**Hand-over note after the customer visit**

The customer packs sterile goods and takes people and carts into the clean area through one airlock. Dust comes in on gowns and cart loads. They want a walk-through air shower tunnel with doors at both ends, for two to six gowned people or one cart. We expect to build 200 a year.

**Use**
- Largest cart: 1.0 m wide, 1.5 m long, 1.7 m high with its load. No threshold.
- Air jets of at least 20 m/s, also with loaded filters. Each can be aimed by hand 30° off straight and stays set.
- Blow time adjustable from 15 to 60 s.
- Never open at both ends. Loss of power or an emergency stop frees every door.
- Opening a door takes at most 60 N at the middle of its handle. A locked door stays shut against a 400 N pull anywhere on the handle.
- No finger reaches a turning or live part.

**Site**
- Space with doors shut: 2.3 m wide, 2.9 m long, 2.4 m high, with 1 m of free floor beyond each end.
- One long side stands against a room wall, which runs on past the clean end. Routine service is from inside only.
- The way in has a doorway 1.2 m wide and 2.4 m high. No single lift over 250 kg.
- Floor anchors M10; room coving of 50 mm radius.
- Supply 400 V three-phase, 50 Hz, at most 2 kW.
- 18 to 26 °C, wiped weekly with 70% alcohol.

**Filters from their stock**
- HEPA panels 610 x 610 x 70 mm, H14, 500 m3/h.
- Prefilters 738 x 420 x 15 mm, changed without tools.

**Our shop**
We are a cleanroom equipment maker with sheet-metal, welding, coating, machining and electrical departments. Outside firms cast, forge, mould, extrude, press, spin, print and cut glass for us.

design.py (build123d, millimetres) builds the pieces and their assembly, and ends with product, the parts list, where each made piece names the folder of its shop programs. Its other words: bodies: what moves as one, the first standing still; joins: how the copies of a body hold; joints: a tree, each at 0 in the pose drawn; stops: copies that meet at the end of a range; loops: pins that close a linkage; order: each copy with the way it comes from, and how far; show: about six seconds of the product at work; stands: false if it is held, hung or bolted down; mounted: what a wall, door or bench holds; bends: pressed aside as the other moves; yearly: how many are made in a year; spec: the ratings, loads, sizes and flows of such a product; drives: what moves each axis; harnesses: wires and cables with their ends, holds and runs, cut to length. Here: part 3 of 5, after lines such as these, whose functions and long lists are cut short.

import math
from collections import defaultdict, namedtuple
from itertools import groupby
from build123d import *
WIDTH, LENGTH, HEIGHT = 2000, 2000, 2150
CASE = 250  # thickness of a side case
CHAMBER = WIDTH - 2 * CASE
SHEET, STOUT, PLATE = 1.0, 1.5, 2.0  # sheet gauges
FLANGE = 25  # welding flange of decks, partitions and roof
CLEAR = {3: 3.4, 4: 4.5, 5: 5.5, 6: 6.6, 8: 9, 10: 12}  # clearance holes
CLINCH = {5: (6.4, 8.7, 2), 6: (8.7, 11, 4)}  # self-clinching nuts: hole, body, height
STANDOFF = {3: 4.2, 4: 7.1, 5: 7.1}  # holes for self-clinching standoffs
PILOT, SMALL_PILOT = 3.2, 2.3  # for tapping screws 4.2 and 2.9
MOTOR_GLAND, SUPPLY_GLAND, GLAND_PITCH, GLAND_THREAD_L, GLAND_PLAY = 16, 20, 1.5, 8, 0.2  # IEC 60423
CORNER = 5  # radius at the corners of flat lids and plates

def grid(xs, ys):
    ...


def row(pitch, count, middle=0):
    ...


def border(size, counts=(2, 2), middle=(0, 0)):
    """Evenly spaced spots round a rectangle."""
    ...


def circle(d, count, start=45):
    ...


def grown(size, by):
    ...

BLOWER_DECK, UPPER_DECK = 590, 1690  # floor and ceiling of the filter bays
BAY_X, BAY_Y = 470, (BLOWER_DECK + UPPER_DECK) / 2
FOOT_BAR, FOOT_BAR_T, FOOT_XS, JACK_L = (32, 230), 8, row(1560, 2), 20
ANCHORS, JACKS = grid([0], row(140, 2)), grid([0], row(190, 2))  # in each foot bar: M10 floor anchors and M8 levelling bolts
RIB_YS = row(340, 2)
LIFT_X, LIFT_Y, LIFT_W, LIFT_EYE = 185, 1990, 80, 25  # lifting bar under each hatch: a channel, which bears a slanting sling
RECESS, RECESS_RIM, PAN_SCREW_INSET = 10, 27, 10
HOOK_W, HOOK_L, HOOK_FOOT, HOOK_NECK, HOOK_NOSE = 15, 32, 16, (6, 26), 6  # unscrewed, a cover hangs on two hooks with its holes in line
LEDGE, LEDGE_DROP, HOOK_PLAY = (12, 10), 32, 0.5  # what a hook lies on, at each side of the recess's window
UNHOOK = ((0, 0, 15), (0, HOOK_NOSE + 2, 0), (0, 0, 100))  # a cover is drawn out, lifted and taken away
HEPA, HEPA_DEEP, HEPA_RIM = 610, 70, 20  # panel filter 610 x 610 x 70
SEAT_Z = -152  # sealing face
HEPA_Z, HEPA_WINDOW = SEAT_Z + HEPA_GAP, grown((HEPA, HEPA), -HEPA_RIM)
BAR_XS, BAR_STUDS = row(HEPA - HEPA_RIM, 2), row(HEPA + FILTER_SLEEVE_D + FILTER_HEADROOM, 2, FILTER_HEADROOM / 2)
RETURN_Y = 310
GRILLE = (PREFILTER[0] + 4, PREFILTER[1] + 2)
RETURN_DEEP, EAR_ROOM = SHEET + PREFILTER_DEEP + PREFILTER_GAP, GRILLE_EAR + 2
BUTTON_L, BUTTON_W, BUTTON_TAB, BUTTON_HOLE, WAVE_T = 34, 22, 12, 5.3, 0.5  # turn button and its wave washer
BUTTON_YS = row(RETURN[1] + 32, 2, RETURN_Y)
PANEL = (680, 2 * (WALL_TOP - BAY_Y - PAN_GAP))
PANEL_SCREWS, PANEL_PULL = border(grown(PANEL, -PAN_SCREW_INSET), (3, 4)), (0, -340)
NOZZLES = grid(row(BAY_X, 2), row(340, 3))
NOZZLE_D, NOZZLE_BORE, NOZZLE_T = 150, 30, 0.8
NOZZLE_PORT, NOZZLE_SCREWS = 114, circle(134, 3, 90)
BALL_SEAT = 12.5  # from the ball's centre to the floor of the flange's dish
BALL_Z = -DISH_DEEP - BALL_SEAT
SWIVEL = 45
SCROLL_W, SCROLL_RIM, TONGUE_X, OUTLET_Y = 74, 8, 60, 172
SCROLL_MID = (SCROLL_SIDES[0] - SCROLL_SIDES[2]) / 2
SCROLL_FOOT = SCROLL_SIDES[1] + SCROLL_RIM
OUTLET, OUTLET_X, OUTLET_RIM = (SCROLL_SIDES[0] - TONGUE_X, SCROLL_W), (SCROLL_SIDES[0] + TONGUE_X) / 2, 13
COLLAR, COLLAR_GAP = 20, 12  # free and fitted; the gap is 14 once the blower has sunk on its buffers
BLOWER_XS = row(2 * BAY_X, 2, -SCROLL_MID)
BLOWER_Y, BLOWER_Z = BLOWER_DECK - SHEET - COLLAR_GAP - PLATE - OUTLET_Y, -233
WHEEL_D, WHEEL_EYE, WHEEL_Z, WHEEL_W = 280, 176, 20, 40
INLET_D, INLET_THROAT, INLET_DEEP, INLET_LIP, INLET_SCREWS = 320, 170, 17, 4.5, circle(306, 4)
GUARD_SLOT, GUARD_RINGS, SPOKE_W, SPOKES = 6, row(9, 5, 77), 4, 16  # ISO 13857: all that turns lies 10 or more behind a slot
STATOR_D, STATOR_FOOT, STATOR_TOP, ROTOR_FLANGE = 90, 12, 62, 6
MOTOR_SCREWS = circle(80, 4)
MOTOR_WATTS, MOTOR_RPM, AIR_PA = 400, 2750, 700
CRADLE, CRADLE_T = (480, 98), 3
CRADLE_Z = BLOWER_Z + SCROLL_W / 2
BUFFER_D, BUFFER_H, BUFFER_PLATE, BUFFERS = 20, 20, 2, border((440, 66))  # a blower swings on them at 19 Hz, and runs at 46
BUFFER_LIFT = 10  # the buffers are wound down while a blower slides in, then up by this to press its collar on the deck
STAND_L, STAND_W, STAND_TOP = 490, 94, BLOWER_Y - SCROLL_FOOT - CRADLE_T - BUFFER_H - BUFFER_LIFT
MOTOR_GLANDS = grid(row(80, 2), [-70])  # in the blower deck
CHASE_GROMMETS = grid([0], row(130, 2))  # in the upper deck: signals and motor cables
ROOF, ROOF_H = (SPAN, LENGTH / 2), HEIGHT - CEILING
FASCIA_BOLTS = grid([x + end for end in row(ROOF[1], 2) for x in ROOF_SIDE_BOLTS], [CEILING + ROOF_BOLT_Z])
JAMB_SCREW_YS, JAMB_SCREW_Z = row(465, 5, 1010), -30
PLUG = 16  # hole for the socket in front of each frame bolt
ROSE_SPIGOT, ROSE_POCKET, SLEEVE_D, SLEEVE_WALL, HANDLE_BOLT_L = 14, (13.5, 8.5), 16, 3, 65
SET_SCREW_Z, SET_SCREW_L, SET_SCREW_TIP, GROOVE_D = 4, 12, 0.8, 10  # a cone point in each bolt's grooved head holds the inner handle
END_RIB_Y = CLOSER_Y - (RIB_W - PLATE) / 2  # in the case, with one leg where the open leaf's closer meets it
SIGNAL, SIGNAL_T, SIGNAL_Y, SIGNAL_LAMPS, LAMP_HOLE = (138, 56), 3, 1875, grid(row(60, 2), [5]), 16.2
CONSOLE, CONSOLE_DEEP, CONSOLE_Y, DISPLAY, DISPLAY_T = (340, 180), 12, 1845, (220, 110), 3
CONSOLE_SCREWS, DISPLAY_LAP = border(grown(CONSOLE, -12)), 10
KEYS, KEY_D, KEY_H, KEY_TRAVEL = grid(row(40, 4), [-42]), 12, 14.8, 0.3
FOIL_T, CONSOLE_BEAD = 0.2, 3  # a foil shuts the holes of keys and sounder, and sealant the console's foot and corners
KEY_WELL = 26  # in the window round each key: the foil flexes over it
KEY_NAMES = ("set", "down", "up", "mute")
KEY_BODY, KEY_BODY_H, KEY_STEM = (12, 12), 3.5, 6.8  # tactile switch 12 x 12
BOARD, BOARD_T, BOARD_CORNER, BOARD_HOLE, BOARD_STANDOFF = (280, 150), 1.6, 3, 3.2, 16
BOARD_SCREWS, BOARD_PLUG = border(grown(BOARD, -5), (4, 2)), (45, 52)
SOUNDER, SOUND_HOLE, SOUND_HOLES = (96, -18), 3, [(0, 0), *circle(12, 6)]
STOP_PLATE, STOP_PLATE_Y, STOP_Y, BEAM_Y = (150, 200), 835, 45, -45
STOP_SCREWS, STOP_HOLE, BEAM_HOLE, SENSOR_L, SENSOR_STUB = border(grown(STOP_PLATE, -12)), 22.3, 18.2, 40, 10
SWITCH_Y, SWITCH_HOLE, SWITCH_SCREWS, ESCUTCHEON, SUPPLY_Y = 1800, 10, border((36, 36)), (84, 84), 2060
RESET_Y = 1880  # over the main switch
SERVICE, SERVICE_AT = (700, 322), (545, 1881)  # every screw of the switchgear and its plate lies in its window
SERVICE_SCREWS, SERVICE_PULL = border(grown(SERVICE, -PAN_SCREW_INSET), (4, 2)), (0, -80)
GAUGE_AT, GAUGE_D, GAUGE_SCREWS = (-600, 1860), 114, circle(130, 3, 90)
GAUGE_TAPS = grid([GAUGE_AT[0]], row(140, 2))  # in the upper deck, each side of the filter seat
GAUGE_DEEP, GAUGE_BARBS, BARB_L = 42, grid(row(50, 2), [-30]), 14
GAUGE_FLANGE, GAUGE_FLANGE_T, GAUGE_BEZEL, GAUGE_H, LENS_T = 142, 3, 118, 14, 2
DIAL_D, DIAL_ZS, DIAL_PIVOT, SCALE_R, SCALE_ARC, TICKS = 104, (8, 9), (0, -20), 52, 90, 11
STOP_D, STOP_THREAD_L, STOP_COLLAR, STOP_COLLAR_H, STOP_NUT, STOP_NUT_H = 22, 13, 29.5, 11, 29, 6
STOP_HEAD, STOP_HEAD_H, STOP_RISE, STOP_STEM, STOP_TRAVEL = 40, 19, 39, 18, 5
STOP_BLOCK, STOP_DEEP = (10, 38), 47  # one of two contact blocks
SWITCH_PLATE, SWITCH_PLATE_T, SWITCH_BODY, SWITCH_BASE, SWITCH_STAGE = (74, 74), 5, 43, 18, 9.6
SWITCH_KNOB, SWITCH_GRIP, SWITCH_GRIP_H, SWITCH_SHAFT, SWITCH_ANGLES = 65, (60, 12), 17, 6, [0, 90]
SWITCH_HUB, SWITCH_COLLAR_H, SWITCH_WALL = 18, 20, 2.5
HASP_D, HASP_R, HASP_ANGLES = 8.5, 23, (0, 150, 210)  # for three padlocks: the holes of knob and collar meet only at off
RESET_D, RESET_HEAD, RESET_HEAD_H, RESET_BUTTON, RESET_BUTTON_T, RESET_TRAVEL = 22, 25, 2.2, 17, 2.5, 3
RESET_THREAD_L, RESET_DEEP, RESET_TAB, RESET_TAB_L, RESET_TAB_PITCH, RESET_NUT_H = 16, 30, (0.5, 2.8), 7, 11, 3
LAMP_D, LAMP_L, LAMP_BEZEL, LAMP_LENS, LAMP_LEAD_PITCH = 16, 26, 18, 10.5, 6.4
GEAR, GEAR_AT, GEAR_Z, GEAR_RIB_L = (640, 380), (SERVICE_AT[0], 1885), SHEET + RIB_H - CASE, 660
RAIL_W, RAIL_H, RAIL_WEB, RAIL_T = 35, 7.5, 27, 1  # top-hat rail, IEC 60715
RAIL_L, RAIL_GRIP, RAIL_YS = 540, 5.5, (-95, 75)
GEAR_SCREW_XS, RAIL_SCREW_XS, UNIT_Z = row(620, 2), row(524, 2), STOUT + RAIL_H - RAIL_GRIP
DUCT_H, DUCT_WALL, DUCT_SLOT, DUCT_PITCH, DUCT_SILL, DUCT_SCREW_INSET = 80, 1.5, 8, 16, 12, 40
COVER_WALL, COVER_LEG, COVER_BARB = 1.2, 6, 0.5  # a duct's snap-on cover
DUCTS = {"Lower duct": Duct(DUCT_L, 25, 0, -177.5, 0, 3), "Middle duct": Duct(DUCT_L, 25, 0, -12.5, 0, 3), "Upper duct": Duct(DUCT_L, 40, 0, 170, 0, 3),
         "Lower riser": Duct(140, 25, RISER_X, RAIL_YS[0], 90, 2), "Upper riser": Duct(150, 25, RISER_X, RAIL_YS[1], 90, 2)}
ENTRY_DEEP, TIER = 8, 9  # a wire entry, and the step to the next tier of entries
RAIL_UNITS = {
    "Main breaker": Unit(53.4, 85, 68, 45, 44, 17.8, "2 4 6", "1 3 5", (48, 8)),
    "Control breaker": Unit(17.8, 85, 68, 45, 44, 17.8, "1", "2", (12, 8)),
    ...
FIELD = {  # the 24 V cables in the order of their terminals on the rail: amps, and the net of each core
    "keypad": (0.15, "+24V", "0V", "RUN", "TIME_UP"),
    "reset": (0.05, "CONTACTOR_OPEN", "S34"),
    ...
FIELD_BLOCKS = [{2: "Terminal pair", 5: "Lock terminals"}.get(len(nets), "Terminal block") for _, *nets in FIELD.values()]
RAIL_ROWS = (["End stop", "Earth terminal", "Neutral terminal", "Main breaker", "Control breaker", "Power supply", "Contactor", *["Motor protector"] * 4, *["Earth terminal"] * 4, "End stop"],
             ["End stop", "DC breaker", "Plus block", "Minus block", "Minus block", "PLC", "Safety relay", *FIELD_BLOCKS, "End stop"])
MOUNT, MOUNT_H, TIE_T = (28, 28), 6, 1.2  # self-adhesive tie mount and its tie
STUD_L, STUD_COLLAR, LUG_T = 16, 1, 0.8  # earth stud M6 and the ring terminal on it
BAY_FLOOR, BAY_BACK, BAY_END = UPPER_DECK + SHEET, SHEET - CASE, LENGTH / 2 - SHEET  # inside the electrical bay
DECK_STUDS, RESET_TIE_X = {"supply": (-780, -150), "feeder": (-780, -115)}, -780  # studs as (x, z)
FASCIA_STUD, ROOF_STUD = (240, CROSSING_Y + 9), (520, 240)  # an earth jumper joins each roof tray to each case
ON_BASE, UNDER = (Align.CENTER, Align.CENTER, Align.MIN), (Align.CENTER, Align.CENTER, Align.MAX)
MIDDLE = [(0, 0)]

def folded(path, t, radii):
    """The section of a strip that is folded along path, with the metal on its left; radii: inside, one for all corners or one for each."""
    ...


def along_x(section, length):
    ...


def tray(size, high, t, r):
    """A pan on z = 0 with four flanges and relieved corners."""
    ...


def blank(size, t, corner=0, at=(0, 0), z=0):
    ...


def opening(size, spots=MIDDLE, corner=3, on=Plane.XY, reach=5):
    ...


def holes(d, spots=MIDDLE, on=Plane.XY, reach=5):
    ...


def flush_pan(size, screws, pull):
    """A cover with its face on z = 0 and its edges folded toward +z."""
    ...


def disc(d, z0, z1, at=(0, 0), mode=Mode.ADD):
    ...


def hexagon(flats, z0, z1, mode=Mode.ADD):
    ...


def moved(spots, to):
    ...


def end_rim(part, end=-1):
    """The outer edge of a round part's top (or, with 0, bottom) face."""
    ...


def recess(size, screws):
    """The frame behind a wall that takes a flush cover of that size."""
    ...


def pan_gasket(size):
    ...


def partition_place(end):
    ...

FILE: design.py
def make_console():
    with BuildPart() as console:
        tray(CONSOLE, CONSOLE_DEEP, SHEET, SHEET)
        opening(DISPLAY)
        holes(STANDOFF[3], BOARD_SCREWS)
        holes(STANDOFF[4], CONSOLE_SCREWS)
    return console.part


def make_console_sealant():
    floor = grown(CONSOLE, -2 * SHEET)
    with BuildPart() as bead:
        blank(grown(CONSOLE, CONSOLE_BEAD), CONSOLE_BEAD, CORNER)
        chamfer(end_rim(bead), CONSOLE_BEAD - 0.5)
        blank(CONSOLE, CONSOLE_DEEP, 2 * SHEET - 0.5)
        for size in ((CONSOLE[0], floor[1]), (floor[0], CONSOLE[1])):
            opening(size, corner=0, reach=CONSOLE_DEEP)
    return bead.part


def make_key_foil():
    with BuildPart() as foil:
        blank(grown(DISPLAY, DISPLAY_LAP), FOIL_T, 3)
    return foil.part


def make_display_window():
    with BuildPart() as window:
        blank(grown(DISPLAY, DISPLAY_LAP), DISPLAY_T, 3)
        holes(KEY_WELL, KEYS)
        holes(SOUND_HOLE, moved(SOUND_HOLES, SOUNDER))
    return window.part


def make_keypad_board():
    with BuildPart() as board:
        blank(BOARD, BOARD_T, BOARD_CORNER)
        holes(BOARD_HOLE, BOARD_SCREWS)
    return board.part


def make_key_switch():
    with BuildPart() as switch:
        blank(KEY_BODY, KEY_BODY_H, 0.5)
        disc(KEY_STEM + 0.2, 1.5, KEY_BODY_H, mode=Mode.SUBTRACT)
    return switch.part


def make_key_button():
    with BuildPart() as button:
        disc(KEY_STEM, 1.5 + KEY_TRAVEL, KEY_H)
        disc(KEY_D, KEY_BODY_H + 1.5, KEY_H)
        fillet(end_rim(button), 1)
    return button.part


def make_stop_plate():
    with BuildPart() as plate:
        blank(STOP_PLATE, PLATE, CORNER)
        holes(STOP_HOLE, [(0, STOP_Y)])  # IEC 60947-5-1, size 22
        holes(BEAM_HOLE, [(0, BEAM_Y)])
        holes(CLEAR[4], STOP_SCREWS)
    return plate.part


def make_beam_sensor():
    with BuildPart() as sensor:
        disc(24, 0, 3)
        chamfer(end_rim(sensor), 1.5)
        disc(18, -SENSOR_L, 0)
        disc(13, 2.5, 3, mode=Mode.SUBTRACT)  # lens
        disc(12, -SENSOR_L - SENSOR_STUB, -SENSOR_L)  # connector M12, A-coded, IEC 61076-2-101
        disc(8.3, -SENSOR_L - SENSOR_STUB, -SENSOR_L, mode=Mode.SUBTRACT)
        for pin in border((3.5, 3.5)):
            disc(1, 1 - SENSOR_L - SENSOR_STUB, -SENSOR_L, pin)
    return sensor.part


def make_switch_escutcheon():
    with BuildPart() as plate:
        blank(ESCUTCHEON, SHEET, CORNER)
        holes(SWITCH_HOLE)
        holes(CLEAR[4], SWITCH_SCREWS)
    return plate.part


def make_service_recess():
    return recess(SERVICE, SERVICE_SCREWS)


def make_service_cover():
    with BuildPart() as cover:
        flush_pan(SERVICE, SERVICE_SCREWS, SERVICE_PULL)
    return cover.part


def make_service_gasket():
    return pan_gasket(SERVICE)


def duct_place(duct):
    return Pos(duct.x, duct.y, STOUT) * Rot(0, 0, duct.turn)


def duct_screws(duct):
    return grid(row((duct.long - 2 * DUCT_SCREW_INSET) / (duct.screws - 1), duct.screws), [0])


def make_gear_plate():
    with BuildPart() as plate:
        blank(GEAR, STOUT, CORNER)
        holes(CLEAR[4], grid(GEAR_SCREW_XS, RAIL_YS))
        holes(CLINCH[5][0], grid(RAIL_SCREW_XS, RAIL_YS))  # the rails carry the earth of their terminals
        for duct in DUCTS.values():
            holes(PILOT, duct_screws(duct), Plane(duct_place(duct)))
    return plate.part


def make_din_rail():
    tip, side, brim = RAIL_W / 2, RAIL_WEB / 2, RAIL_H - RAIL_T
    with BuildPart() as rail:
        along_x(folded([(-tip, brim), (-side, brim), (-side, 0), (side, 0), (side, brim), (tip, brim)], RAIL_T, 0.8), RAIL_L)
        holes(CLEAR[5], grid(RAIL_SCREW_XS, [0]))
    return rail.part


def make_duct(name):
    """Slotted trunking; its fingers end in a neck that the cover snaps over."""
    size = DUCTS[name]
    outside, neck = size.wide / 2, DUCT_H - COVER_LEG
    inside, head, groove = outside - DUCT_WALL, outside - COVER_WALL, outside - COVER_WALL - COVER_BARB
    with BuildPart() as duct:
        with BuildSketch(Plane.YZ):
            Polygon((0, 0), (outside, 0), (outside, neck), (groove, neck), (groove, neck + 2), (head, neck + 2), (head, DUCT_H), (head - DUCT_WALL, DUCT_H),
                    (head - DUCT_WALL, neck - DUCT_WALL), (inside, neck - DUCT_WALL), (inside, DUCT_WALL), (0, DUCT_WALL))
            mirror(about=Plane.YZ)
        extrude(amount=size.long / 2, both=True)
        with Locations(*[(x, 0, DUCT_SILL) for x in row(DUCT_PITCH, size.long // DUCT_PITCH - 1)]):
            Box(DUCT_SLOT, size.wide, DUCT_H, align=ON_BASE, mode=Mode.SUBTRACT)
        holes(CLEAR[4], duct_screws(size))
    return duct.part


def make_duct_cover(name):
    size = DUCTS[name]
    outside, inside = size.wide / 2, size.wide / 2 - COVER_WALL
    with BuildPart() as cover:
        with BuildSketch(Plane.YZ):
            Polygon((0, 0), (inside, 0), (inside, 2 - COVER_LEG), (inside - COVER_BARB, 2 - COVER_LEG), (inside, -COVER_LEG), (outside, -COVER_LEG), (outside, COVER_WALL), (0, COVER_WALL))
            mirror(about=Plane.YZ)
        extrude(amount=size.long / 2, both=True)
    return cover.part


def entries(unit):
    """Each terminal's mark, and the middle of its wire entry."""
    return {mark: Vector(x, side * unit.high / 2, RAIL_GRIP + 0.55 * unit.shoulder + TIER * level)
            for side, marks in ((1, unit.upper), (-1, unit.lower)) for level, tier in enumerate(marks.split("/"))
            for mark, x in zip(tier.split(), row(unit.pitch, len(tier.split())))}


def entry_size(unit):
    return min(round(0.7 * unit.pitch, 1), 5)


def make_rail_unit(name):
    """Switchgear whose lips take the flanges of a 35 mm rail."""
    size = RAIL_UNITS[name]
    ledge, front = size.shoulder + RAIL_GRIP, size.deep + RAIL_GRIP
    with BuildPart() as unit:
        blank((size.wide, size.high), ledge)
        blank((size.wide, size.nose), front)
        chamfer(unit.edges().filter_by(Axis.X).group_by(Axis.Z)[-1], 1.5)
        if size.handle:
            blank(size.handle, 9, 2, z=front)
        with Locations((0, 0, RAIL_GRIP)):
            Box(size.wide, RAIL_W - 1.4 if name == "End stop" else RAIL_W - 3, RAIL_GRIP, align=UNDER, mode=Mode.SUBTRACT)  # an end stop snaps on
            Box(size.wide, RAIL_W + 0.2, RAIL_T + 0.2, align=UNDER, mode=Mode.SUBTRACT)
        if mouths := entries(size).values():
            with Locations(*[Location(mouth, (90, 0, 0)) for mouth in mouths]):
                Cylinder(entry_size(size) / 2, 2 * ENTRY_DEEP, mode=Mode.SUBTRACT)
            wells = sorted({(mouth.X, math.copysign(size.high + size.nose, mouth.Y) / 4) for mouth in mouths})
            holes(entry_size(size), wells, Plane.XY.offset(ledge), 2.5)  # for the screwdriver
    return unit.part


def make_tie_mount():
    with BuildPart() as mount:
        blank(MOUNT, 2.5, 2)
        blank((12, 12), MOUNT_H, 1)
        with Locations((0, 0, 2.5)):
            Box(5.5, 12, 2, align=ON_BASE, mode=Mode.SUBTRACT)  # the tie passes under the saddle
    return mount.part


def make_gauge_case():
    with BuildPart() as case:
        disc(GAUGE_BEZEL, GAUGE_FLANGE_T, GAUGE_H)
        chamfer(end_rim(case), 3)
        disc(GAUGE_FLANGE, 0, GAUGE_FLANGE_T)
        disc(GAUGE_D, -GAUGE_DEEP, 0)
        disc(DIAL_D, DIAL_ZS[0], GAUGE_H, mode=Mode.SUBTRACT)
        for barb in GAUGE_BARBS:
            disc(5, -GAUGE_DEEP - BARB_L, -GAUGE_DEEP, barb)
        holes(2.5, GAUGE_BARBS, Plane.XY.offset(-GAUGE_DEEP), BARB_L)
        holes(CLEAR[4], GAUGE_SCREWS)
    return case.part


def make_gauge_dial():
    with BuildPart() as dial:
        disc(DIAL_D, *DIAL_ZS)
        with Locations((*DIAL_PIVOT, DIAL_ZS[1])):
            with PolarLocations(SCALE_R, TICKS, 90 - SCALE_ARC / 2, SCALE_ARC, endpoint=True):
                Box(8, 1, 0.6, mode=Mode.SUBTRACT)
            with PolarLocations(SCALE_R / 2 - 2, 1, 90 + SCALE_ARC / 2):
                Box(SCALE_R, 1.5, 1.5, align=ON_BASE)  # pointer
    return dial.part


def make_gauge_lens():
    with BuildPart() as lens:
        disc(DIAL_D, GAUGE_H - LENS_T, GAUGE_H)
    return lens.part


def make_hose_nipple():
    with BuildPart() as nipple:
        hexagon(8, 0, 4)
        disc(5, -5, BARB_L)
        Hole(2.5 / 2)
    return nipple.part


# ---------------------------------------------------------------- standard parts

BUTTON_HEADS = {3: (5.7, 1.65, 2), 4: (7.6, 2.2, 2.5), 5: (9.5, 2.75, 3), 6: (10.5, 3.3, 4)}  # ISO 7380: across, high, key
CAP_HEADS = {8: (13, 6)}  # ISO 4762: across, key
FLANGE_HEADS = {5: (8, 5.4, 11.8), 6: (10, 6.6, 14.2)}  # DIN 6921: flats, high, flange
PAN_HEADS = {2.9: (5.5, 2.4), 4.2: (8, 3.5)}


def make_ring(d, bore, t):
    with BuildPart() as ring:
        disc(d, 0, t)
        Hole(bore / 2)
    return ring.part


def make_button_screw(d, length):
    across, high, key = BUTTON_HEADS[d]
    with BuildPart() as screw:
        disc(across, 0, high)
        fillet(end_rim(screw), 0.85 * high)
        hexagon(key, 0.4 * high, high, Mode.SUBTRACT)
        disc(d, -length, 0)
    return screw.part


def make_cap_screw(d, length):
    across, key = CAP_HEADS[d]
    with BuildPart() as screw:
        disc(across, 0, d)
        chamfer(end_rim(screw), d / 10)
        hexagon(key, 0.45 * d, d, Mode.SUBTRACT)
        disc(d, -length, 0)
    return screw.part


def make_countersunk_screw(d, length):
    with BuildPart() as screw:
        Cone(d / 2, 1.12 * d, 0.62 * d, align=UNDER)
        disc(d, -length, 0)
        hexagon(BUTTON_HEADS[d][2], -0.44 * d, 0, Mode.SUBTRACT)
    return screw.part


def make_tapping_screw(d, length):
    across, high = PAN_HEADS[d]
    with BuildPart() as screw:
        disc(across, 0, high)
        fillet(end_rim(screw), 0.45 * high)
        disc(d, -length, 0)
        chamfer(end_rim(screw, 0), 0.4 * d)
        with Locations(Pos(0, 0, high), Pos(0, 0, high) * Rot(0, 0, 90)):
            Box(d, d / 4, high, mode=Mode.SUBTRACT)  # cross recess
    return screw.part


def make_hex_bolt(d, length, flats, high):
    with BuildPart() as bolt:
        hexagon(flats, 0, high)
        disc(d, -length, 0)
    return bolt.part


def make_flange_bolt(d, length):
    flats, high, flange = FLANGE_HEADS[d]
    with BuildPart() as bolt:
        add(make_hex_bolt(d, length, flats, high))
        disc(flange, 0, 1)
        with Locations((0, 0, 1)):
            Cone(flange / 2, flats / 2 - 0.5, 1, align=ON_BASE)
    return bolt.part


def make_set_screw(d, length):
    with BuildPart() as screw:
        disc(d, -length, 0)
        chamfer(end_rim(screw, 0), (d - SET_SCREW_TIP) / 2)
        hexagon(d / 2, -d, 0, Mode.SUBTRACT)
    return screw.part


def make_handle_bolt():
    with BuildPart() as bolt:
        add(make_cap_screw(8, HANDLE_BOLT_L))
        with BuildSketch(Plane.XZ):
            with Locations((GROOVE_D / 2, SET_SCREW_Z)):
                Polygon((0, -SET_SCREW_TIP / 2), (2, -SET_SCREW_TIP / 2 - 2), (2, SET_SCREW_TIP / 2 + 2), (0, SET_SCREW_TIP / 2))
        revolve(axis=Axis.Z, mode=Mode.SUBTRACT)
    return bolt.part


def make_nut(d, flats, high, insert=0):
    with BuildPart() as nut:
        hexagon(flats, 0, high)
        if insert:
            disc(0.94 * flats, high, high + insert)
        Hole(d / 2)
    return nut.part


def make_flange_nut(d, flats, flange):
    with BuildPart() as nut:
        hexagon(flats, 0, d)
        disc(flange, 0, 1.1)
        with Locations((0, 0, 1.1)):
            Cone(flange / 2, flats / 2 - 0.5, 1, align=ON_BASE)
        Hole(d / 2)
    return nut.part


def make_clinch_nut(d):
    shank, across, high = CLINCH[d]
    with BuildPart() as nut:
        disc(across, 0, high)
        disc(shank, -0.9, 0)
        Hole(d / 2)
    return nut.part


def make_weld_stud(d, length, collar):
    with BuildPart() as stud:
        disc(collar, 0, STUD_COLLAR)
        disc(d, STUD_COLLAR, length)
    return stud.part


def make_gland(d, flats, high, cable):
    with BuildPart() as gland:
        disc(flats - 1, 0, high)
        fillet(end_rim(gland), 4)
        hexagon(flats, 0, 6)
        hexagon(flats, 10, high - 6)
        disc(d, -GLAND_THREAD_L, 0)
        Hole(cable / 2)
    return gland.part


def snap_in(hole, panel):
    with BuildPart() as plug:
        disc(hole + 4, 0, 1.5)
        disc(hole - 0.1, -9.5, 0)
        with Locations((0, 0, -panel)):
            Cone(hole / 2 - 0.05, hole / 2 + 0.4, 4, align=UNDER)  # barb
        disc(hole - 2.2, -9.5, 0, mode=Mode.SUBTRACT)
        with Locations(Rot(0, 0, 45), Rot(0, 0, -45)):
            Box(2 * hole, 1.5, 10, align=UNDER, mode=Mode.SUBTRACT)  # four fingers
    return plug.part


def make_hole_plug():
    return snap_in(PLUG, STOUT)


def make_snap_grommet(hole):
    with BuildPart() as grommet:
        add(snap_in(hole, SHEET))
        Hole(hole / 2 - 2)
    return grommet.part


# ---------------------------------------------------------------- units as sold

def make_stop_body():
    with BuildPart() as body:
        disc(STOP_COLLAR, 0, STOP_COLLAR_H)
        fillet(end_rim(body), 1.2)
        disc(STOP_D, -STOP_THREAD_L, 0)
        disc(STOP_STEM + 0.3, STOP_COLLAR_H - STOP_TRAVEL - 1, STOP_COLLAR_H, mode=Mode.SUBTRACT)
    return body.part


def make_stop_head():
    with BuildPart() as head:
        disc(STOP_HEAD, STOP_RISE - STOP_HEAD_H, STOP_RISE)
        fillet(end_rim(head), STOP_HEAD_H / 2)
        fillet(end_rim(head, 0), 1.5)
        disc(STOP_STEM, STOP_COLLAR_H - 0.8, STOP_RISE - STOP_HEAD_H)
    return head.part


def make_stop_nut():
    with BuildPart() as nut:
        disc(STOP_NUT, -PLATE - STOP_NUT_H, -PLATE)
        holes(3, circle(STOP_NUT, 12, 0), reach=STOP_THREAD_L)  # flutes
        holes(STOP_D, reach=STOP_THREAD_L)
    return nut.part


def make_stop_contacts():
    (wide, long), coupling = STOP_BLOCK, -STOP_THREAD_L - 6
    with BuildPart() as contacts:
        blank((STOP_COLLAR, STOP_COLLAR), -STOP_THREAD_L - coupling, 2, z=coupling)
        for x in row(wide, 2):
            blank((wide - 0.3, long), STOP_DEEP + coupling, at=(x, 0), z=-STOP_DEEP)
        opening((4.5, 12), border(STOP_BLOCK), 0, Plane.XY.offset(8 - STOP_DEEP), 4.5 / 2)  # wire entries
        for screw in border((wide, long - 10)):
            disc(6.5, -STOP_DEEP, 3 - STOP_DEEP, screw, Mode.SUBTRACT)
            disc(5.5, 1 - STOP_DEEP, 3 - STOP_DEEP, screw)
    return contacts.part


def make_switch_plate():
    front = Plane.XY.offset(SWITCH_PLATE_T)
    with BuildPart() as plate:
        blank(SWITCH_PLATE, SWITCH_PLATE_T, 3)
        fillet(end_rim(plate), 1)
        add(make_ring(SWITCH_KNOB, SWITCH_KNOB - 2 * SWITCH_WALL, SWITCH_COLLAR_H))
        for angle in HASP_ANGLES:
            with Locations(Rot(0, 0, angle) * Pos(SWITCH_KNOB / 2, 0, (SWITCH_PLATE_T + SWITCH_COLLAR_H) / 2) * RIGHT):
                Cylinder(HASP_D / 2, 4 * SWITCH_WALL, mode=Mode.SUBTRACT)
        for angle in SWITCH_ANGLES:
            opening((1, 2), [(0, SWITCH_KNOB / 2 + 2)], 0, front.rotated((0, 0, -angle)), 0.4)  # a mark for each position
        holes(SWITCH_SHAFT + 2)
        holes(4.2, SWITCH_SCREWS)
        holes(8.2, SWITCH_SCREWS, front, SWITCH_PLATE_T / 2)
    return plate.part


def make_switch_body():
    base = -PLATE - SWITCH_BASE
    with BuildPart() as body:
        blank((SWITCH_BODY, SWITCH_BODY), SWITCH_BASE, 4, z=base)  # holds the detent
        blank((SWITCH_BODY - 6, SWITCH_BODY - 6), -2 * SWITCH_STAGE - 2, 3, z=base)
        for z in (base - SWITCH_STAGE, base - 2 * SWITCH_STAGE):  # two contacts a stage
            blank((SWITCH_BODY, SWITCH_BODY - 3), SWITCH_STAGE - 0.6, 2, z=z)
            opening((9, 8.6), border((SWITCH_BODY, SWITCH_BODY / 2)), 0, Plane.XY.offset(z + SWITCH_STAGE / 2), 3.5)  # wire entries
        holes(SWITCH_SHAFT, reach=7.5)
        holes(4, SWITCH_SCREWS, reach=14)
    return body.part


def make_switch_knob():
    skirt = SWITCH_COLLAR_H + 0.2
    top = skirt + SWITCH_WALL
    with BuildPart() as knob:
        with BuildSketch(Plane.XY.offset(top)):
            SlotOverall(*SWITCH_GRIP, rotation=90)
        extrude(amount=SWITCH_GRIP_H, taper=3)
        fillet(end_rim(knob), 1)
        opening((1.2, 10), [(0, 20)], 0, Plane.XY.offset(top + SWITCH_GRIP_H), 0.4)  # pointer
        disc(SWITCH_KNOB, skirt, top)
        for angle in HASP_ANGLES:
            holes(HASP_D, circle(2 * HASP_R, 1, angle), reach=top)
        disc(SWITCH_HUB, SWITCH_PLATE_T + 0.2, top)
        disc(SWITCH_SHAFT - 0.2, -7, top)
    return knob.part


def make_reset_body():
    with BuildPart() as body:
        disc(RESET_HEAD, 0, RESET_HEAD_H)
        chamfer(end_rim(body), 0.8)
        disc(RESET_D, -RESET_THREAD_L, 0)
        disc(RESET_D - 2, -RESET_DEEP, 0)
        for x in row(RESET_TAB_PITCH, 2):
            blank(RESET_TAB, -RESET_TAB_L, at=(x, 0), z=-RESET_DEEP)
        disc(RESET_BUTTON + 0.2, RESET_HEAD_H - RESET_BUTTON_T - RESET_TRAVEL, RESET_HEAD_H, mode=Mode.SUBTRACT)
    return body.part


def make_reset_button():
    with BuildPart() as button:
        disc(RESET_BUTTON, RESET_HEAD_H - RESET_BUTTON_T, RESET_HEAD_H)
        fillet(end_rim(button), 0.3)
    return button.part


def make_lamp_body():
    with BuildPart() as body:
        disc(LAMP_BEZEL, 0, 2)
        chamfer(end_rim(body), 0.7)
        disc(LAMP_D, -LAMP_L, 0)
        holes(LAMP_LENS, reach=2)
    return body.part


def make_lamp_lens():
    with BuildPart() as lens:
        disc(LAMP_LENS - 0.06, -2, 3.8)
        fillet(end_rim(lens), 1.7)
    return lens.part


def make_lamp_nut():
    with BuildPart() as nut:
        hexagon(19, -PLATE - 2.5, -PLATE)
        holes(LAMP_D)
    return nut.part


# ---------------------------------------------------------------- where the copies stand, and the order in which they go together

AHEAD, BACK, UP, DOWN, RIGHT, LEFT = Rot(0, 0, 0), Rot(0, 180, 0), Rot(-90, 0, 0), Rot(90, 0, 0), Rot(0, 90, 0), Rot(0, -90, 0)  # where a piece's z points
HALF_TURN = Rot(0, 0, 180)
RIGHT_CASE = Plane((CHAMBER / 2, 0, 0), x_dir=(0, -1, 0), z_dir=(-1, 0, 0)).location
EXIT_END = Plane((0, -LENGTH / 2, 0), x_dir=(1, 0, 0), z_dir=(0, -1, 0)).location
HANDS = {1: "right", -1: "left"}
IN_FRONT, BEHIND, ABOVE, BELOW = (0, 0, 1), (0, 0, -1), (0, 1, 0), (0, -1, 0)  # where a piece comes from
TO_RIGHT, TO_LEFT = (1, 0, 0), (-1, 0, 0)

IN_THE_TRAY = {"travel": 2 * FLANGE, "beyond": [(0, 0, ROOF_H)]}  # the way to a roof tray's wall
THROUGH_THE_HATCH = (0, 500, 0)
UPPER_DECKS, FASCIAS = {"right": "Upper deck", "left": "Gauge deck"}, {"right": "Control fascia", "left": "Gauge fascia"}
END_SHELLS = {"exit": {1: "Signal shell-1", -1: "Plain shell-1"}, "entry": {1: "Signal shell-2", -1: "Switch shell-1"}}
CASE_SHELLS = {"right": {1: "Signal shell-1", -1: "Switch shell-1"}, "left": {1: "Signal shell-2", -1: "Plain shell-1"}}
SENSORS, LAMP_ENDS = {"right": "receiver", "left": "emitter"}, {"right": "exit", "left": "entry"}
GEAR_SIDES = {"exit": 1, "entry": -1}  # the side of each roof tray that lies on the right case

places, bodies = defaultdict(list), {"frame": []}
joins, joints, stops, loops, drives, flows, harnesses = [], [], [], [], [], [], []
earth_studs, terminals, field_blocks = {}, {}, {}


def at(spots, z=0, turn=AHEAD, on=AHEAD):
    return [on * Pos(x, y, z) * turn for x, y in spots]


def flipped(hand):
    return AHEAD if hand > 0 else BACK


def turned(hand):
    return AHEAD if hand > 0 else HALF_TURN


def sideways(hand):
    """A piece's z points along x to that hand, and its x to the front."""
    return RIGHT * HALF_TURN if hand > 0 else LEFT


def toward(side, end):
    """The hand at which a case and an end's roof tray meet, which is the same in the frames of both."""
    return GEAR_SIDES[end] if side == "right" else -GEAR_SIDES[end]


def place_of(copy):
    piece, _, number = copy.rpartition("-")
    return places[piece][int(number) - 1]


def threadlock(screws, tapped):
    """Medium-strength threadlocker, which a key undoes, between each screw and the copy of the tapped piece that it goes into."""
    for screw in screws:
        gaps = [(place.position - place_of(screw).position).length for place in places[tapped]]
        joins.append([screw, f"{tapped}-{gaps.index(min(gaps)) + 1}", "glue"])
    return screws


class Bench:
    """A sub-assembly: its frame, its copies and the steps that put them together."""

    def __init__(self, name, frame):
        self.name, self.frame, self.copies, self.steps = name, frame, [], []

    def within(self, place):
        """The same sub-assembly, seen from another frame."""
        view = Bench(self.name, self.frame * place)
        view.copies, view.steps = self.copies, self.steps
        return view

    def point(self, x=0, y=0, z=0):
        return [round(v, 4) for v in (self.frame * Pos(x, y, z)).position]

    def way(self, way):
        return [round(b - a, 4) for a, b in zip(self.point(), self.point(*way))]

    def put(self, piece, where=AHEAD, way=None, travel=30, to=(), by=None, along_with=False, beyond=()):
        """Places one copy or a list of them, which come from way (or along their own z) and the moves beyond, and joins them by that word to other copies."""
        spots = where if isinstance(where, list) else [where]
        names = [f"{piece}-{len(places[piece]) + k + 1}" for k in range(len(spots))]
        places[piece] += [self.frame * spot for spot in spots]
        self.copies += names
        joins.extend([name, other, by] for name in names for other in to)
        if along_with:
            self.steps[-1]["put"] += names
        else:
            first = Vector(way or spots[0].z_axis.direction) * travel
            self.steps.append({"put": list(names), "path": [self.way(move) for move in (first, *beyond)]})
        return names if spots is where else names[0]

    def gun(self, sealant, where, to):
        """Lays a bead of sealant in its place."""
        bead = self.put(sealant, where, to=to, by="glue")
        self.steps[-1] = {"put": [bead], "in_place": "poured"}
        return bead

    def take(self, group, *moves, **words):
        """Puts in a sub-assembly; moves lead from its place outward."""
        self.copies += group.copies
        self.steps += [{"group": group.name, "steps": group.steps}, {"put": ["@" + group.name], "path": [self.way(move) for move in moves], **words}]

    def joint(self, name, kind, copies, point, axis, on="frame", **words):
        bodies[name] = list(copies)
        joints.append({"name": name, "type": kind, "on": on, "moves": name, "at": self.point(*point), "axis": self.way(axis), **words})


def case_shell(case, piece, hand, *welded_to):
    half = Bench(f"{case.name}, {HANDS[hand]} shell", case.frame)
    shell = half.put(piece, to=welded_to, by="weld")
    half.put("Clinch nut M5", at(grid([hand * (LENGTH / 2 + JAMB_SCREW_Z)], JAMB_SCREW_YS), -SHEET, BACK), to=[shell], by="press")
    half.put("Rib", at(moved(grid([0], RIB_YS), (hand * BAY_X, BAY_Y)), SHEET - CASE), travel=CASE, to=[shell], by="weld")
    half.put("End rib", Pos(hand * BAY_END, END_RIB_Y, -CASE / 2) * sideways(-hand), to=[shell], by="weld", beyond=[(0, CASE, 0)])
    case.take(half, (hand * (LENGTH / 2 + 10), 0, 0))
    return shell


def weld_recess(wall, sheet, piece, middle, screws):
    unit = Bench(f"{wall.name} recess", wall.frame * Pos(*middle, -RECESS - STOUT))
    frame = unit.put(piece, to=[sheet], by="weld")
    unit.put("Panel standoff", at(screws), BEHIND, to=[frame], by="press")
    wall.take(unit, (0, 0, -30))
    return frame


def welded_case(side, frame):
    """Galvanised sheet, spot-welded at the flanges while the front is open or through its openings, and stitched from outside in the grooves
    between the lips. It is powder-coated as one, as far as the gun reaches; the zinc guards the end cells and the chase."""
    case, controls = Bench(f"{side} case", frame), side == "right"
    shells, partitions, bars = {1: case_shell(case, "Signal shell", 1)}, {}, []
    deck = case.put("Blower deck", Pos(0, BLOWER_DECK, -CASE / 2) * DOWN, (-1, 0, 0), LENGTH / 2, [shells[1]], "weld")
    upper = case.put(UPPER_DECKS[side], Pos(0, UPPER_DECK, -CASE / 2) * UP, (-1, 0, 0), LENGTH / 2, [shells[1]], "weld")
    shells[-1] = case_shell(case, "Switch shell" if controls else "Plain shell", -1, shells[1], deck, upper)
    for hand in HANDS:
        bay = case.within(Pos(hand * BAY_X, BAY_Y))
        walled = Bench(f"{case.name}, {HANDS[hand]} bay", bay.frame)
        divider = walled.within(Pos(0, 0, SEAT_Z - STOUT))
        seat = divider.put("Filter seat", to=[deck, upper], by="weld")
        divider.put("Seat frame", BACK, to=[seat], by="weld")
        divider.put("Filter stud", at(grid(BAR_XS, BAR_STUDS), STOUT), to=[seat], by="weld")
        partitions[hand] = [walled.put("Partition", partition_place(end), to=[seat, shells[hand], deck, upper], by="weld") for end in HANDS]
        bay.take(walled, (0, 0, CASE + 10))
        bars.append(case.put("Lifting bar", Pos(hand * LIFT_X, LIFT_Y, -CASE / 2) * sideways(-hand), IN_FRONT, CASE + 10, [shells[hand]], "weld"))
    if controls:
        for name, (x, z) in DECK_STUDS.items():
            earth_studs[name] = case.put("Earth stud", Pos(x, BAY_FLOOR, z) * UP, travel=500, to=[upper], by="weld")
        case.put("Gear rib", at(moved(grid([0], RAIL_YS), GEAR_AT), SHEET - CASE), ABOVE, 450, [shells[1]], "weld")
    else:
        case.put("Clinch nut M5", at(GAUGE_TAPS, SHEET, on=Pos(0, UPPER_DECK, -CASE / 2) * UP), to=[upper], by="press")
    top = case.put("Case top", Pos(0, HEIGHT, -CASE / 2) * DOWN, ABOVE, to=shells.values(), by="weld")

    base = Bench(f"{side} base", frame)
    pan = base.put("Base pan", Pos(0, 0, -CASE / 2) * UP, to=shells.values(), by="weld")
    base.put("Foot bar", at(grid(FOOT_XS, [STOUT]), -CASE / 2, UP), to=[pan], by="weld")
    for hand in HANDS:
        stand = base.put("Blower stand", Pos(hand * BAY_X, STOUT, CRADLE_Z) * UP, to=[pan], by="weld")
        base.put("Clinch nut M6", at(BUFFERS, PLATE, on=Pos(hand * BAY_X, STAND_TOP, CRADLE_Z) * DOWN), to=[stand], by="press")
    case.take(base, (0, -STAND_TOP - 10, 0))

    walls, recesses = [], []
    for hand in HANDS:
        wall = Bench(f"{side} wall {len(walls) + 1}", frame)
        walls.append(wall.put("Wall panel" if hand > 0 else "Left wall panel"))
        wall.put("Clinch nut M5", at(grid([hand * BAY_X], BUTTON_YS), -SHEET, BACK), to=walls[-1:], by="press")
        recesses.append(weld_recess(wall, walls[-1], "Panel recess", (hand * BAY_X, BAY_Y), PANEL_SCREWS))
        wall.put("Prefilter seat", Pos(hand * BAY_X, RETURN_Y + EAR_ROOM / 2, -SHEET - RETURN_DEEP), BEHIND, to=walls[-1:], by="weld")
        case.take(wall, (0, 0, 50))
        joins.extend([walls[-1], other, "weld"] for other in (shells[hand], pan, deck, *partitions[hand], *walls[:-1]))

    front = Bench(f"{side} fascia", frame)
    fascia = front.put(FASCIAS[side])
    front.put("Clinch nut M6", at(FASCIA_BOLTS, -SHEET, BACK), to=[fascia], by="press")
    if controls:
        weld_recess(front, fascia, "Service recess", SERVICE_AT, SERVICE_SCREWS)
    for name in GEAR_SIDES:
        earth_studs[f"{side} case {name}"] = front.put("Earth stud", Pos(toward(side, name) * FASCIA_STUD[0], FASCIA_STUD[1], -SHEET) * BACK, to=[fascia], by="weld")
    case.take(front, (0, 0, 50))
    joins.extend([fascia, other, "weld"] for other in (*shells.values(), *walls, *recesses, upper, top, *bars))
    return case


def level(case):
    """A case alone tips at 7 degrees, so it stays on its sling. The right one is levelled, shimmed and anchored at once;
    the left one is anchored only when frames and roof are bolted and have set its distance."""
    for x in FOOT_XS:
        foot = case.within(Pos(x, 0, -CASE / 2) * UP)
        foot.put("Levelling bolt", at(JACKS, JACK_L), travel=RETURN_Y, beyond=[(0, -CASE, 0)])  # through the return opening


def caulk(case, side):
    number = len(places["Base sealant"]) + 1
    case.gun("Base sealant", AHEAD, [f"Base pan-{number}", *CASE_SHELLS[side].values()])  # through the return openings
    case.gun("Wall sealant", AHEAD, [f"{FASCIAS[side]}-1", f"Wall panel-{number}", f"Left wall panel-{number}"])
    for hand in HANDS:
        bay = len(places["Bay sealant"]) + 1
        case.gun("Bay sealant", Pos(hand * BAY_X, BAY_Y), [f"Filter seat-{bay}", f"Panel recess-{bay}", CASE_SHELLS[side][hand]])  # through the nozzle panel's opening


def blower(name, frame):
    unit = Bench(name, frame)
    back = unit.put("Scroll back")
    wrap = unit.put("Scroll wrap", to=[back], by="weld")
    front = unit.put("Scroll front", Pos(0, 0, SCROLL_W), to=[wrap], by="weld")
    outlet = Pos(OUTLET_X, OUTLET_Y, SCROLL_W / 2) * UP
    flange = unit.put("Outlet flange", outlet, to=[back, wrap, front], by="weld")
    unit.put("Blower cradle", Pos(SCROLL_MID, -SCROLL_FOOT, SCROLL_W / 2) * DOWN, to=[back, front], by="weld")
    unit.put("Outlet collar", outlet * Pos(0, 0, PLATE), to=[flange], by="glue")
    stator = unit.put("Motor stator", travel=100)
    turning = [unit.put("Motor rotor", along_with=True), unit.put("Impeller", Pos(0, 0, WHEEL_Z), along_with=True)]
    threadlock(unit.put("Screw M6x12", at(MOTOR_SCREWS, -PLATE, BACK)), "Motor stator")
    unit.put("Inlet ring", Pos(0, 0, SCROLL_W + STOUT))
    unit.put("Inlet guard", Pos(0, 0, SCROLL_W + STOUT + SHEET))
    unit.put("Tapping screw", at(INLET_SCREWS, SCROLL_W + STOUT + SHEET + PLATE))
    unit.joint(name, "hinge", turning, (0, 0, STATOR_TOP / 2), IN_FRONT)
    torque = MOTOR_WATTS / (MOTOR_RPM * math.pi / 30)
    drives.append({"joint": name, "by": [stator, turning[0]], "rated": round(torque, 2), "peak": round(2.2 * torque, 1), "speed": 6 * MOTOR_RPM, "brake": False})
    return unit


def fit_blowers(case):
    for x, z in MOTOR_GLANDS:
        hole = Pos(x, BLOWER_DECK, z - CASE / 2)
        case.put("Motor gland", hole * Pos(0, -SHEET) * DOWN, travel=150, beyond=[(BAY_X, 0, 0), (0, 0, CASE)])
        case.put("Motor gland nut", hole * UP, travel=STOP_PLATE_Y - BLOWER_DECK, beyond=[(-x, 0, 0), (0, 0, CASE)])
    for x in BLOWER_XS:
        stand = case.within(Pos(x + SCROLL_MID, STAND_TOP + BUFFER_LIFT, CRADLE_Z) * UP)
        threadlock(stand.put("Rubber buffer", at(BUFFERS)), "Clinch nut M6")  # right down at first, and wound up under the blower
        sink = COLLAR - COLLAR_GAP + 1
        drop = BLOWER_Y + (OUTLET_Y + PLATE + COLLAR - SCROLL_FOOT - CRADLE_T) / 2 - sink - RETURN_Y
        unit = blower(f"blower {len(drives) + 1}", case.frame * Pos(x, BLOWER_Y, BLOWER_Z))
        case.take(unit, (0, -sink, 0), (0, 0, CRADLE[1] + 12), (0, -drop, 0), (0, 0, CASE))  # through the return opening
        threadlock(stand.put("Screw M6x8", at(BUFFERS, BUFFER_H + CRADLE_T)), "Rubber buffer")


def dress_cover(cover, sheet, size, pull):
    """Welds two hooks behind a flush cover, and a pull through its face."""
    wide, high = grown(size, -RECESS_RIM)
    hooks = [BACK * Pos(hand * (wide / 2 - HOOK_PLAY), (high + HOOK_W) / 2 - LEDGE_DROP, STOUT) * turned(hand) for hand in HANDS]
    cover.put("Cover hook", hooks, to=[sheet], by="weld")
    cover.put("Pull", Pos(*pull, -STOUT), to=[sheet], by="weld")


def nozzle_panel(name, frame):
    panel = Bench(name, frame)
    sheet = panel.put("Nozzle panel", BACK)
    panel.put("Rib", at(grid([0], RIB_YS), -STOUT, BACK), to=[sheet], by="weld")
    dress_cover(panel, sheet, PANEL, PANEL_PULL)
    panel.put("Panel gasket", Pos(0, 0, -STOUT) * BACK, to=[sheet], by="glue")
    for spot in at(NOZZLES):
        port, nozzle = panel.within(spot), f"nozzle {len(places['Nozzle ball']) + 1}"
        front = Bench(f"{nozzle} flange", port.frame)
        flange = front.put("Nozzle flange")
        ring = front.put("Friction ring", Pos(0, 0, BALL_Z + BALL_SEAT) * BACK, to=[flange], by="glue")
        port.take(front, (0, 0, 30))
        ball = port.put("Nozzle ball", Pos(0, 0, BALL_Z), BEHIND, 50)
        port.put("Nozzle retainer", Pos(0, 0, -STOUT), BEHIND, 70)
        port.put("Small tapping screw", at(NOZZLE_SCREWS, NOZZLE_T))
        port.joint(nozzle, "ball", [ball], (0, 0, BALL_Z), IN_FRONT, range=[-SWIVEL, SWIVEL], holds_by=[ring, ball])
    return panel


def fit_filters(case):
    for hand in HANDS:
        number = len(places["HEPA frame"]) + 1
        bay = case.within(Pos(hand * BAY_X, BAY_Y))
        sleeves = bay.put("Filter sleeve", at(grid(BAR_XS, BAR_STUDS), SEAT_Z), travel=CASE)
        cell = bay.put("HEPA frame", Pos(0, 0, HEPA_Z), travel=CASE, to=sleeves[::2], by="rests")  # on the lower two
        for piece in ("HEPA pack", "HEPA gasket"):
            bay.put(piece, Pos(0, 0, HEPA_Z), to=[cell], by="glue", along_with=True)
        bay.put("Clamp bar", [turn * Pos(BAR_XS[1], 0, HEPA_Z + HEPA_DEEP) for turn in (AHEAD, HALF_TURN)], travel=100)
        bay.put("Lock nut M8", at(grid(BAR_XS, BAR_STUDS), HEPA_Z + HEPA_DEEP + STOUT), travel=100)
        bay.take(nozzle_panel(f"nozzle panel {number}", bay.frame), *UNHOOK)
        bay.put("Panel screw", at(PANEL_SCREWS), travel=60)

        case.put("Prefilter gasket", Pos(hand * BAY_X, RETURN_Y, -RETURN_DEEP), to=[f"Prefilter seat-{number}"], by="glue")
        grille = Bench(f"grille {number}", case.frame * Pos(hand * BAY_X, RETURN_Y) * BACK)
        pocket = grille.put("Return grille")
        grille.put("Pull", Pos(0, 0, SHEET) * BACK, to=[pocket], by="weld")
        rim = grille.put("Prefilter frame", Pos(0, 0, SHEET), ABOVE, GRILLE[1] + 20, [pocket], "rests")
        grille.put("Prefilter mat", Pos(0, 0, SHEET), to=[rim], by="glue", along_with=True)
        case.take(grille, (0, -EAR_ROOM, 0), (0, 0, 50), turn={"at": grille.point(0, GRILLE[1] / 2), "axis": case.way(TO_LEFT), "angle": 4})  # ears first, then the foot
        flows.append({"of": "air", "bar": AIR_PA / 1e5, "in": case.point(hand * BAY_X, RETURN_Y, -60), "out": bay.point(0, 0, SEAT_Z - 40), "bore": GUARD_SLOT})
        flows.append({"of": "air", "bar": AIR_PA / 1e5, "in": bay.point(0, 0, -60), "out": bay.point(*NOZZLES[-1]), "bore": NOZZLE_BORE})  # and on to a nozzle
        for y, turn, level in zip(BUTTON_YS, (AHEAD, HALF_TURN), ("lower", "upper")):
            pivot = case.within(Pos(hand * BAY_X, y) * turn)
            button = pivot.put("Turn button", travel=60)
            washer = pivot.put("Wave washer", Pos(0, 0, PLATE), travel=60)
            threadlock(pivot.put("Screw M5x8", at(MIDDLE, PLATE + WAVE_T), travel=60), "Clinch nut M5")
            pivot.joint(f"{level} button {number}", "hinge", [button], (0, 0, 0), IN_FRONT, holds_by=[washer, button])


def switchgear(frame):
    gear = Bench("switchgear", frame)
    plate = gear.put("Gear plate")
    gear.put("Clinch nut M5", at(grid(RAIL_SCREW_XS, RAIL_YS), turn=BACK), to=[plate], by="press")
    rails = gear.put("DIN rail", at(grid([0], RAIL_YS), STOUT))
    gear.put("Screw M5x8", at(grid(RAIL_SCREW_XS, RAIL_YS), STOUT + RAIL_T))
    for rail, y, units in zip(rails, RAIL_YS, RAIL_ROWS):
        x = -sum(RAIL_UNITS[unit].wide for unit in units) / 2
        for unit in units:
            seat = Pos(x + RAIL_UNITS[unit].wide / 2, y, UNIT_Z)
            copy = gear.put(unit, seat, travel=130, to=[rail], by="snap") if unit == "End stop" else gear.put(unit, seat, TO_RIGHT, GEAR[0])
            terminals.update({f"{copy}.{mark}": seat.position + mouth for mark, mouth in entries(RAIL_UNITS[unit]).items()})
            x += RAIL_UNITS[unit].wide
    field_blocks.update(zip(FIELD, (copy for copy in gear.copies if copy.startswith(tuple(FIELD_BLOCKS)))))
    for name, duct in DUCTS.items():
        gear.put(name, duct_place(duct), travel=130)
        gear.put("Tapping screw", at(duct_screws(duct), DUCT_WALL, on=duct_place(duct)), travel=130)
    wire_switchgear(gear)
    return gear


def console(frame):
    unit = Bench("console", frame)
    pan = unit.put("Console")
    unit.put("Console standoff", at(CONSOLE_SCREWS), BEHIND, to=[pan], by="press")
    unit.put("Board standoff", at(BOARD_SCREWS), BEHIND, to=[pan], by="press")
    foil = unit.put("Key foil", Pos(0, 0, SHEET), to=[pan], by="glue")
    unit.put("Display window", Pos(0, 0, SHEET + FOIL_T), to=[foil], by="glue")
    keypad = Bench("keypad", frame * Pos(0, 0, BOARD_STANDOFF + BOARD_T) * BACK)
    board = keypad.put("Keypad board")
    for name, spot in zip(KEY_NAMES, at(KEYS, BOARD_T)):
        key = keypad.within(spot)
        key.put("Key switch", to=[board], by="solder")
        key.joint(f"{name} key", "slide", [key.put("Key button", along_with=True)], (0, 0, 0), BEHIND, range=[0, KEY_TRAVEL])
    unit.take(keypad, (0, 0, 30))
    unit.put("Screw M3x6", at(BOARD_SCREWS, BOARD_STANDOFF + BOARD_T))
    return unit


def fit_stop_station(case, side):
    station = Bench(f"{side} stop", case.frame * Pos(0, STOP_PLATE_Y))
    station.put("Stop plate")
    button = station.within(Pos(0, STOP_Y, PLATE))
    button.put("Stop body")
    head = button.put("Stop head", along_with=True)
    button.put("Stop nut", way=BEHIND)
    contacts = button.put("Stop contacts", way=BEHIND)
    station.put(f"Beam {SENSORS[side]}", Pos(0, BEAM_Y, PLATE), travel=60)
    station.put("Beam sensor nut", Pos(0, BEAM_Y) * BACK, travel=60)
    station.joint(station.name, "slide", [head], (0, STOP_Y, 0), BEHIND, range=[0, STOP_TRAVEL])
    wire_stop_button(station.within(Pos(0, -STOP_PLATE_Y)), side, contacts)
    case.take(station, (0, 0, 120))
    case.put("Tapping screw", at(moved(STOP_SCREWS, (0, STOP_PLATE_Y)), PLATE))


def fit_controls(case, side):
    signal = case.within(Pos(LENGTH / 2, SIGNAL_Y, -CASE / 2) * RIGHT)
    signal.put("Signal bezel")
    signal.put("Signal plate", Pos(0, 0, SIGNAL_T))
    for colour, spot in zip(("Red", "Green"), at(SIGNAL_LAMPS)):
        lamp = signal.within(spot * Pos(0, 0, SIGNAL_T + SHEET))
        bezel = lamp.put(f"{colour} lamp", travel=60)
        lamp.put(f"{colour} lens", to=[bezel], by="glue", along_with=True)  # potted
        lamp.put(f"{colour} lamp nut", Pos(0, 0, -SIGNAL_T), BEHIND, 100, beyond=[THROUGH_THE_HATCH])

    deck = case.within(Pos(0, UPPER_DECK, -CASE / 2) * UP)
    deck.put("Snap grommet", at(CHASE_GROMMETS, SHEET), to=[f"{UPPER_DECKS[side]}-1"], by="snap", beyond=[(-BAY_X, 0, 0), (0, 0, 500)])
    if side == "left":
        deck.put("Hose nipple", at(GAUGE_TAPS, SHEET + CLINCH[5][2]))
        case.put("Gauge case", Pos(*GAUGE_AT), travel=70)
        for piece in ("Gauge dial", "Gauge lens"):
            case.put(piece, Pos(*GAUGE_AT), along_with=True)
        case.put("Tapping screw", at(moved(GAUGE_SCREWS, GAUGE_AT), GAUGE_FLANGE_T))
        return
    entry = case.within(Pos(-LENGTH / 2, 0, -CASE / 2) * LEFT)
    entry.put("Supply gland", Pos(0, SUPPLY_Y))
    entry.put("Supply gland nut", Pos(0, SUPPLY_Y, -SHEET) * BACK, travel=100, beyond=[THROUGH_THE_HATCH])
    entry.put("Switch escutcheon", Pos(0, SWITCH_Y))
    switch = entry.within(Pos(0, SWITCH_Y, SHEET))
    switch.put("Switch body", way=BEHIND, travel=100, beyond=[THROUGH_THE_HATCH])
    switch.put("Switch plate")
    switch.put("Screw M4x12", at(SWITCH_SCREWS, SWITCH_PLATE_T / 2))
    knob = switch.put("Switch knob")
    switch.joint("main switch", "hinge", [knob], (0, 0, 0), BEHIND, range=SWITCH_ANGLES)
    reset = entry.within(Pos(0, RESET_Y))
    reset.put("Reset body", travel=60)
    reset.joint("reset", "slide", [reset.put("Reset button", along_with=True)], (0, 0, 0), BEHIND, range=[0, RESET_TRAVEL])
    reset.put("Reset nut", Pos(0, 0, -SHEET) * BACK, travel=100, beyond=[THROUGH_THE_HATCH])
    plate = case.within(Pos(*GEAR_AT, GEAR_Z))
    plate.take(switchgear(plate.frame), (0, 0, 40), THROUGH_THE_HATCH)
    plate.put("Tapping screw", at(grid(GEAR_SCREW_XS, RAIL_YS), STOUT))
    case.take(console(case.frame * Pos(0, CONSOLE_Y, CONSOLE_DEEP) * BACK), (0, 0, 30))
    case.put("Screw M4x8", at(moved(CONSOLE_SCREWS, (0, CONSOLE_Y)), -SHEET, BACK), travel=60, beyond=[(60, 0, 0), THROUGH_THE_HATCH])
    case.gun("Console sealant", Pos(0, CONSOLE_Y), ["Console-1", f"{FASCIAS[side]}-1"])


def fit_service_cover(case):
    cover = Bench("service cover", case.frame * Pos(*SERVICE_AT))
    pan = cover.put("Service cover", BACK)
    dress_cover(cover, pan, SERVICE, SERVICE_PULL)
    cover.put("Service gasket", Pos(0, 0, -STOUT) * BACK, to=[pan], by="glue")
    case.take(cover, *UNHOOK)
    case.put("Panel screw", at(moved(SERVICE_SCREWS, SERVICE_AT)), travel=60)
